**Disposable reagent reservoir, 25 ml**

**Who needs it and why**
- Laboratory staff who fill plates with 8- and 12-channel pipettes. All tips must draw the same liquid at once from one open trough.
- It is used once and thrown away, so it must be cheap and use little material.
- We expect to sell 2 million a year, sterile, in packs of five.

**In use**
- Holds 25 ml, and shows the user 15 ml and 25 ml to within 10%.
- Filled to 25 ml, it does not spill when tilted 3° in any direction.
- Takes a row of 8 or 12 tips at 9 mm pitch (63 or 99 mm between outer centres). Tip ends are about 1 mm across.
- Tips need about 2 mm of liquid. No more than 1 ml may be left at that depth.
- Leftovers can be poured by either hand into a bottle or a 15 ml tube, whose mouth is about 15 mm wide.

**Handling**
- Survives a row of eight tips pressed on the floor with 5 N in all.
- Can be lifted full with a 5 N pinch.
- Nudged at its top edge, it slides rather than tips over, on benches with a friction coefficient of up to 1.

**Size and packing**
- At most 170 x 80 x 35 mm, and 11 g empty.
- Five nested reservoirs stand no taller than 75 mm. Packers must not have to turn them to match.
- The stack bears a 20 N press, and the top one then lifts off with less than 2 N.

**Environment**
- 4 to 50 °C.
- Water, buffers, dilute ethanol and dilute bleach.
- Supplied sterile in a sealed pack. It need not survive a second sterilisation.

---

## What the row of tips and the 11 g decide

Twelve tips span 99 mm between outer centres. With 1 mm ends, the floor must be level over at least 100 mm. The liquid weighs only 0.25 N, so the real loads come from hands: 5 N of tips on the floor, a 5 N pinch, and 20 N on a packed stack.

The mass limit points to a thin skin. The 1 ml limit on leftovers points to a narrow floor.

## A trough that ends in a thin line of liquid

I take a mouth 25 mm wide and a depth of 21 mm, and compare floors with the same 4.5 mm of room above the 25 ml level.

| Floor | Result | Verdict |
|---|---|---|
| Flat, between the same side walls | about 12.2 mm mean width x 2 mm x 105 mm = 2.6 ml left | over 1 ml |
| Flat, narrowed to 4 mm | just under 1 ml left, but about 25 mm deep and 22 mm wide for 25 ml | deeper than wide, so hard to form with an even wall |
| Plain V from the mouth down | least left, but about 27 mm deep at a 25 mm mouth | same trouble |
| Steep walls above a shallow V | 0.6 ml left, 21 mm deep | chosen |

The side walls lean 20° from vertical. They meet a 96° V about 6 mm above the keel, where the trough is 14 mm wide. At 2 mm depth the V section is 5.9 mm², and over 103 mm that is 0.6 ml.

The keel has a 1 mm radius and runs level for just over 102 mm, after the end walls' lean of 9° and the radii at their feet. The outer tips of a row of 12 have over 1 mm to spare at each end.

## Holding the V off the bench

A V trough resting on its keel would rock. I hang it from its rim instead: the skin turns over a flat land, runs down as a skirt, and ends in a flat flange. The keel's underside is then 8.6 mm clear of the bench.

The flange is 153 x 69 mm with 18 mm corner radii. It is the foot, and it gives the cutting tool a flat border. The overall height is 30 mm. A push at the top edge tips the part only if friction exceeds 34.5 / 30 = 1.15.

Each long side steps out by 2.1 mm at 22 and 7.5 mm height. These treads act as stiffening beads in a thin panel. The end panels are plain.

## Four corners to pour from

One spout would suit one hand. Four serve either hand, whichever way round the part stands. Each is a round groove running diagonally out of a corner. A conical turret at each corner carries it, 32 mm across at the foot and about 21 mm at the top, with a blunt beak under the groove's end.

The groove's radius is 4 mm at the turret's centre and about 1.5 mm at the beak. Its floor climbs outwards at 15°, so leftover liquid runs back when the part is set level, though small drops may cling. The lip is about 29.7 mm above the bench, some 4 mm over the 25 ml level.

## Marks that the shape itself sets

The marks are ledges 1 mm deep in one long wall, each with a pointer groove from the rim. They carry no figures, so the pack must say that the lower one is 15 ml.

- **15 ml, at 21 mm height:** 142 mm² of section x 106.5 mm mean length = 15.1 ml.
- **25 ml, at 25.5 mm height:** a further 90 mm² x 109 mm brings it to 24.9 ml.

## Stopping the stack before it wedges

With no stop, 0.4 mm walls at 5° draft touch at a pitch of 0.4 / sin 5° = 4.6 mm and wedge. The stop has to land on a rim the same width as its own, so it must reach in under that rim. That means an undercut.

Stops staggered between two versions would avoid the undercut, but packers would have to alternate them. I accept the undercut: four pockets, about 6 mm wide at the floor, in the top risers at 32 mm either side of centre. Their backs overhang by 10°. The pattern is the same after half a turn.

Each pocket's floor is the 22 mm tread. Its underside, at 21.6 mm, lands on the rim below at 30 mm, so the pitch is 8.4 mm.

## One skin from one sheet

| Route | For | Against |
|---|---|---|
| Injection moulding this shell at 0.8 mm | even wall | 22,300 mm² x 0.8 mm x 1.04 mg/mm³ = 18.6 g |
| Injection moulding a bare trough on legs | could meet 11 g | hardened high-pressure moulds; loses the stiff, nesting skirt |
| Thermoforming | thin wall, aluminium tools, fast from a roll | uneven wall, thinnest at the keel |

Thermoforming wins for a cheap throwaway part at 2 million a year.

| Piece | Material | Process |
|---|---|---|
| Reservoir, 1 | white high-impact polystyrene (HIPS), 0.8 mm sheet | thermoformed with a plug over a raised aluminium tool, cut out in the tool |

HIPS suits the listed liquids and is tough, which should help it spring off the undercuts. It does not stand ketones or aromatic solvents, and it warps in an autoclave.

The skin is about 2.17 times the flat blank's area, so 0.8 mm of sheet becomes roughly 0.37 mm on average, a little under the 0.4 mm drawn. The process shapes the part in these ways:

- **Draft:** 3° or more on every wall except the pocket backs.
- **Radii on the tool side:** at least 0.5 mm on ridges and 0.8 mm in hollows.
- **Plug:** it carries sheet down into the V. I expect about 0.3 mm at the keel with it, to be gauged on first parts.
- **Pockets:** the sides must spring out about 1.1 mm to leave the tool, at an estimated 1% strain.

The only bought item in the part is the sheet. Bags and cartons are packaging.

## From web to sealed pack

1. Form, cool and cut out the shell.
2. Inspect for holes, thin places and a warped flange.
3. Blow off dust with ionised air.
4. Stack five as they come, then bag and seal.
5. Sterilise the sealed packs with gamma rays.

## Check against the brief

| Target | Verdict |
|---|---|
| 25 ml; marks within 10% | Met: 15.1 and 24.9 ml. A 0.1 mm change in wall moves either by about 2.5% at most. Which mark is which must be told on the pack |
| No spill at 3° | Met: about 4.2 mm of rise over 66 mm to the lip gives 3.6° |
| 8 or 12 tips at 9 mm | Met: keel level over 102 mm |
| At most 1 ml left at 2 mm depth | Met: 0.6 ml |
| Pours by either hand, into a 15 ml tube | Four spouts serve both hands; a clean stream is to be tested, as the groove is shallow at the lip. The flange also reaches about 12 mm further out than the lip, so up to about 22° of tilt the tube must be held leaning to clear it. If liquid dribbles or misses, the lip must be reshaped and the flange's corners cut back |
| 5 N from eight tips | To be tested; estimated under 6 MPa, against a yield of 20 MPa or more |
| 5 N pinch when full | To be tested; estimated 11 MPa just under the rim. On the 11° lean there, holding 0.34 N takes a friction of about 0.23, to be tried with wet gloves |
| Slides before tipping, friction up to 1 | Met: 1.15 |
| 170 x 80 x 35 mm | Met: 153 x 69 x 30 mm |
| 11 g empty | Met: 22,300 mm² x 0.4 mm x 1.04 mg/mm³ = 9.3 g |
| Five within 75 mm, no turning | Met: 30 + 4 x 8.4 = 63.6 mm |
| Stack bears 20 N, parts under 2 N | To be tested; the ledges bear only on a narrow strip at the rim's edge. Should they slip off it, the pockets must be made deeper than 3.1 mm |
| 4 to 50 °C, listed liquids | Met: unloaded, HIPS keeps its shape to about 80 °C, and it resists these liquids. The load tests must also be run at 50 °C, where it yields sooner |
| Supplied sterile | To be tested on sealed packs |
| 2 million a year, cheap | Process suits the volume; not costed, so sheet, tools and sterilising are to be priced before release |

These weak spots stay open:

- **One tip taking the whole 5 N** may dent the keel, more so if the plug is set badly and the keel comes out thin. This must be worked out at 0.23 mm, the keel expected without the plug. If it dents, the sheet must go to 0.9 mm, at 9.3 x 0.9 / 0.8 = 10.5 g, and the keel be worked out again, as it gains only an eighth in thickness.
- **The 14.5 mm riser in the middle of each long side** is soft. Users should grip just under the rim or across a pair of turrets. The riser's give under 5 N is still to be worked out, and it needs another bead if it buckles.
- **The pocket undercut** is deep for a formed part, and relies on the thin sides springing clear. If trial parts whiten or tear, the tool needs retracting inserts there.

design.py (build123d, millimetres) builds the pieces and their assembly, and ends with product, the parts list, where each made piece names the folder of its shop programs. Its other words: bodies: what moves as one, the first standing still; order: each copy with the way it comes from, and how far; yearly: how many are made in a year; spec: the ratings, loads, sizes and flows of such a product; fills: oil, gas, sand, potting or vacuum in a vessel, not drawn.

FILE: design.py
"""Disposable 25 ml reagent reservoir for 8- and 12-channel pipettes: one thermoformed shell."""
from functools import cache
from math import cos, radians, sin, tan

from build123d import *


SHEET = 0.8  # before forming
WALL = 0.4  # drawn even at its mean; the keel thins to about 0.3 with the plug, and 0.23 without
HEIGHT = 30
FLANGE_L, FLANGE_W, FLANGE_R = 153, 69, 18

# Skirt
RIM_L, RIM_W, END_DRAFT = 124, 40, 9
RISERS, TREAD = [(22, 11), (7.5, 5), (-1, 5)], 2.1  # foot and draft of each riser (the last runs through the flange)
TURRET_X, TURRET_Y, TURRET_TOP_R, TURRET_FOOT_R = 55, 13, 10.3, 16
BEAK_OUT, BEAK_R, BEAK_DRAFT, BEAK_BLEND = 1.4, 4, 5, 12
# Stacking lugs: pockets that reach in under the rim's edge. Either way round, their ledges land on the rim below
# at a pitch of 8.4, with room for walls of 0.7. To leave the tool the sides spring out by 1.1, at a strain of 1%.
LUG_X, LUG_W, LUG_DEEP, LUG_OVERHANG, LUG_BLEND = 32, 6, 3.1, 10, 2.5

# Trough
MOUTH_L, MOUTH_W, CORNER_R, SIDE_DRAFT = 111, 25, 4, 20
DEPTH, KEEL_R, FLOOR_DRAFT = 21, 1, 48  # keel level over 102, for 12 tips at the 9 mm pitch of ANSI/SLAS 4
SPOUT_R, SPOUT_LIFT = 4, 0.8  # radius, and axis above the rim, at the turret's centre
SPOUT_TAPER, SPOUT_RISE, SPOUT_REACH = 12, 3, 13
MARK_X, MARK_L, MARK_DEEP = 21.5, 17, 1
MARK_Z = (21, 25.5)  # where the trough holds 15 and 25 ml
POINTER_R, POINTER_TIP_R, POINTER_OFF, POINTER_GAP = 1.3, 1.1, 0.4, 0.4

# Blends
EDGE_R, MOUTH_R, THROAT_R, STEP_R, CREASE_R = 1, 0.9, 2, 1.2, 0.4
NOTCH_R, NOTCH_DRAFT = 1.5, 3

UP = (Align.CENTER, Align.CENTER, Align.MIN)
CORNERS = [Location((i * TURRET_X, j * TURRET_Y), j * (90 - i * 45)) for i in (1, -1) for j in (1, -1)]
KEEL_Z = HEIGHT - DEPTH


def lean(height, draft):
    return height * tan(radians(draft))


def level(edges, z):
    """Those of the edges that lie flat at height z."""
    return edges.filter_by(lambda e: all(abs((e @ u).Z - z) < 0.01 for u in (0, 0.5, 1)))


def sharp(part, low, high, reach=FLANGE_L):
    """The edges of a part, between two heights and within reach of its middle, that are not yet blended."""
    normals = {}
    for face in part.faces():
        for edge in face.edges().filter_by_position(Axis.Z, low, high).filter_by_position(Axis.X, -reach, reach):
            normals.setdefault(edge, []).append(face.normal_at(edge @ 0.5))
    return ShapeList(edge for edge, n in normals.items() if n[0].get_angle(n[-1]) > 5)


def prism(plane, half, grow, reach):
    """A symmetric section, given by its half from the top down, grown and drawn out both ways."""
    with BuildPart() as part:
        with BuildSketch(plane):
            Polygon(*half[::-1], *[(-u, z) for u, z in half if u], align=None)
            offset(amount=grow, kind=Kind.INTERSECTION)
        extrude(amount=reach, both=True)
    return part.part


# The shell's two faces have one shape. Below, t is the depth under the upper face: 0 or WALL.
def notch(width, overhang, t):
    """The room over a level ledge, open toward -y. Its back rises from the origin, and overhangs by so many degrees."""
    with BuildPart() as part:
        with BuildSketch(Plane.XY.rotated((overhang + NOTCH_DRAFT, 0, 0)).offset(-1)):
            with Locations((0, -2 * NOTCH_R)):
                RectangleRounded(width + 2 * t, 4 * NOTCH_R + 2 * t, NOTCH_R + t)
        extrude(amount=HEIGHT / 2, taper=-NOTCH_DRAFT)
        split(bisect_by=Plane.XY.offset(-t))
    return part.part


def turret(t):
    """A cone with its beak toward +x."""
    with BuildPart() as part:
        Cone(TURRET_FOOT_R - t, TURRET_TOP_R - t, HEIGHT, align=UP, rotation=(0, 0, 180))
        with Locations((TURRET_TOP_R + BEAK_OUT - BEAK_R, 0)):
            Cone(BEAK_R - t + lean(HEIGHT, BEAK_DRAFT), BEAK_R - t, HEIGHT, align=UP, rotation=(0, 0, 180))
        fillet(sharp(part.part, 1, HEIGHT - 1), BEAK_BLEND + t)
        split(bisect_by=Plane.XY.offset(HEIGHT - t), keep=Keep.BOTTOM)
    return part.part


def sides(t):
    """The two stepped sides, with the stacking lugs sunk into their top risers."""
    stairs, y, z = [], RIM_W / 2, HEIGHT
    for foot, draft in RISERS:
        stairs += [(y, z), (y + lean(z - foot, draft), foot)]
        y, z = stairs[-1][0] + TREAD, foot
    lug_y, lug_z = stairs[1]
    with BuildPart() as part:
        add(prism(Plane.YZ, stairs, -t, TURRET_X))
        with Locations(*[Rot(Z=turn) * Pos(x, LUG_DEEP - lug_y, lug_z) for turn in (0, 180) for x in (-LUG_X, LUG_X)]):
            add(notch(LUG_W, LUG_OVERHANG, t), mode=Mode.SUBTRACT)
        fillet(sharp(part.part, lug_z + 1, HEIGHT - 1, LUG_X + LUG_W), LUG_BLEND - t)
        for foot, _ in RISERS[:-1]:
            tread = level(sharp(part.part, 0, HEIGHT, TURRET_X - 1), foot - t)
            fillet(tread.sort_by(lambda e: abs(e.center().Y))[-2:], STEP_R - t)
        fillet(sharp(part.part, 0, lug_z + 1, TURRET_X - 1), CREASE_R + t)
    return part.part


def skirt(t):
    """Stepped sides, plain ends and four turrets, on a plate that gives the flange."""
    ends = [(RIM_L / 2, HEIGHT), (RIM_L / 2 + lean(HEIGHT + 1, END_DRAFT), -1)]
    with BuildPart() as part:
        add(sides(t))
        add(prism(Plane.XZ, ends, -t, TURRET_Y))
        with Locations(*CORNERS):
            add(turret(t))
        with BuildSketch(Plane.XY.offset(WALL - t)):
            Rectangle(FLANGE_L + 2, FLANGE_W + 2)
        extrude(amount=-2)
        plate = part.faces().filter_by(Plane.XY).sort_by(Axis.Z)[1].outer_wire().edges()
        fillet(sharp(part.part, -0.1, HEIGHT - 1) - plate, CREASE_R + t)
        fillet(level(part.edges(), HEIGHT - t), EDGE_R - t)
    return part.part


def basin(t):
    """The room for the liquid: sloping walls and a V floor."""
    top = HEIGHT + 5
    apex = KEEL_Z + KEEL_R - KEEL_R / sin(radians(FLOOR_DRAFT))
    with BuildPart() as floor:
        add(prism(Plane.YZ, [(lean(top - apex, FLOOR_DRAFT), top), (0, apex)], t, MOUTH_L))
        fillet(floor.edges().sort_by(Axis.Z)[0], KEEL_R + t)
    walls = [(MOUTH_W / 2 - lean(HEIGHT - z, SIDE_DRAFT), z) for z in (top, KEEL_Z - 1)]
    ends = [(MOUTH_L / 2 - lean(HEIGHT - z, END_DRAFT), z) for z in (top, KEEL_Z - 1)]
    with BuildPart() as part:
        add(prism(Plane.YZ, walls, t, MOUTH_L))
        add(prism(Plane.XZ, ends, t, MOUTH_W), mode=Mode.INTERSECT)
        fillet(sharp(part.part, KEEL_Z, HEIGHT), CORNER_R + t)
        add(floor.part, mode=Mode.INTERSECT)
        fillet(sharp(part.part, 0, HEIGHT), KEEL_R + t)
    return part.part


def trough(t):
    """The basin with four spouts and two fill marks: each a level ledge, and a pointer that runs down to it from the rim."""
    spout, flare = SPOUT_R + t / cos(radians(SPOUT_TAPER)), lean(SPOUT_REACH, SPOUT_TAPER)
    marks = [Pos(x, MOUTH_W / 2 - lean(HEIGHT - z, SIDE_DRAFT), z) for x, z in zip((-MARK_X, MARK_X), MARK_Z)]
    with BuildPart() as ledge:
        add(notch(MARK_L, -NOTCH_DRAFT, t))
        fillet(level(ledge.edges(), -t), CREASE_R + t)
    with BuildPart() as part:
        add(basin(t))
        with Locations(*[corner * Pos(Z=HEIGHT + SPOUT_LIFT) * Rot(Y=90 - SPOUT_RISE) for corner in CORNERS]):
            Cone(spout + flare, spout - flare, 2 * SPOUT_REACH, rotation=(0, 0, 180))
        with Locations(*[mark * Pos(Y=MARK_DEEP) for mark in marks]):
            add(ledge.part)
        split(bisect_by=Plane.XY.offset(HEIGHT + 0.3), keep=Keep.BOTTOM)
        fillet(sharp(part.part, KEEL_Z, HEIGHT, MARK_X + MARK_L), MOUTH_R - t)
        fillet(sharp(part.part, KEEL_Z, HEIGHT - 1), THROAT_R - t)
        for mark in marks:
            with Locations(mark * Rot(X=-SIDE_DRAFT) * Pos(0, -POINTER_OFF, POINTER_GAP)):
                Cone(POINTER_TIP_R + t, POINTER_R + t, HEIGHT - mark.position.Z + 1, align=UP, rotation=(0, 0, -90))
        split(bisect_by=Plane.XY.offset(HEIGHT + 0.2), keep=Keep.BOTTOM)
        fillet(sharp(part.part, KEEL_Z, HEIGHT, MARK_X + MARK_L), STEP_R - t)
    return part.part


@cache
def form(t):
    """All that lies under one face of the shell."""
    with BuildPart() as part:
        add(skirt(t))
        add(trough(t), mode=Mode.SUBTRACT)
        fillet(sharp(part.part, KEEL_Z, HEIGHT + 1), MOUTH_R - t)
    return part.part


def make_reservoir():
    with BuildPart() as part:
        with BuildSketch():
            RectangleRounded(FLANGE_L, FLANGE_W, FLANGE_R)
        extrude(amount=HEIGHT + 1)
        add(form(0), mode=Mode.INTERSECT)
        add(form(WALL), mode=Mode.SUBTRACT)
    return part.part


if __name__ == "__main__":
    reservoir = make_reservoir()
    assembly = Compound(children=[
        Location((0, 0, 0)) * reservoir,  # Reservoir-1
    ])

GRAMS, MILLILITRES = 9.3, 25  # empty mass
EMPTY, FULL = (round(grams * 0.0098, 2) for grams in (GRAMS, GRAMS + MILLILITRES))  # weights, N
TIP_LOAD, SAG = 5, 0.35  # N from a row of eight tips, and how far the thinnest keel gives under it
# It is pinched where it is stiff, with 2 to 5 N; there it starts to yield at about 10 N.
BY_TURRETS = {"grip": "Reservoir-1", "at": [TURRET_X, -TURRET_Y - TURRET_TOP_R - 1, HEIGHT - 5], "source": "worked"}
BY_RIM = {"grip": "Reservoir-1", "at": [0, -RIM_W / 2 - 0.5, HEIGHT - 3], "source": "worked"}

product = {
    "name": "Reagent reservoir, 25 ml",
    "yearly": 2000000,
    "pieces": {"Reservoir": {"folder": "reservoir", "material": "HIPS", "finish": "white plastic"}},
    "bodies": {"shell": ["Reservoir-1"]},
    "order": [{"put": ["Reservoir-1"]}],
    "fills": [{"in": "Reservoir-1", "of": "water", "litres": MILLILITRES / 1000}],
    "spec": {
        "size": [FLANGE_L, FLANGE_W, HEIGHT],
        "grams": GRAMS + MILLILITRES,  # with its fill; sold empty
        "mates": [],
        "wetted": ["Reservoir-1"],
        "meets": ["water", "ethanol", "bleach"],
        "range_c": [4, 50],
        "loads": [{"on": "Reservoir-1", "newtons": TIP_LOAD, "way": [0, 0, -1], "at": [0, 0, KEEL_Z]}],
        "acts": [
            {"act": "lift off the stack", "mate": "reservoir", "from": 0, "to": HEIGHT, **BY_TURRETS,
             "by": ["weight"], "curve": [[0, EMPTY], [HEIGHT, EMPTY]]},
            {"act": "set down", "mate": "bench", "from": HEIGHT, "to": 0, **BY_RIM,
             "by": ["weight"], "curve": [[HEIGHT, -EMPTY], [0, -EMPTY]]},
            {"act": "dip tips to the keel", "mate": "multichannel pipette", "from": 0, "to": DEPTH + SAG, "hold": "Reservoir-1",
             "at": [0, 0, KEEL_Z], "by": ["tips meet the keel"], "curve": [[0, 0], [DEPTH, 0], [DEPTH + SAG, TIP_LOAD]], "source": "worked"},
            {"act": "lift when full", "mate": "bench", "from": 0, "to": 50, **BY_RIM,
             "by": ["weight", "liquid"], "curve": [[0, FULL], [50, FULL]]},
            {"act": "pour off at a corner", "mate": "waste bottle", "from": 0, "to": 90, **BY_RIM,
             "by": ["weight", "liquid"], "curve": [[0, FULL], [4, FULL], [15, 0.15], [30, 0.11], [60, EMPTY], [90, EMPTY]]},  # degrees of tilt, weight in the hand
        ],
    },
}
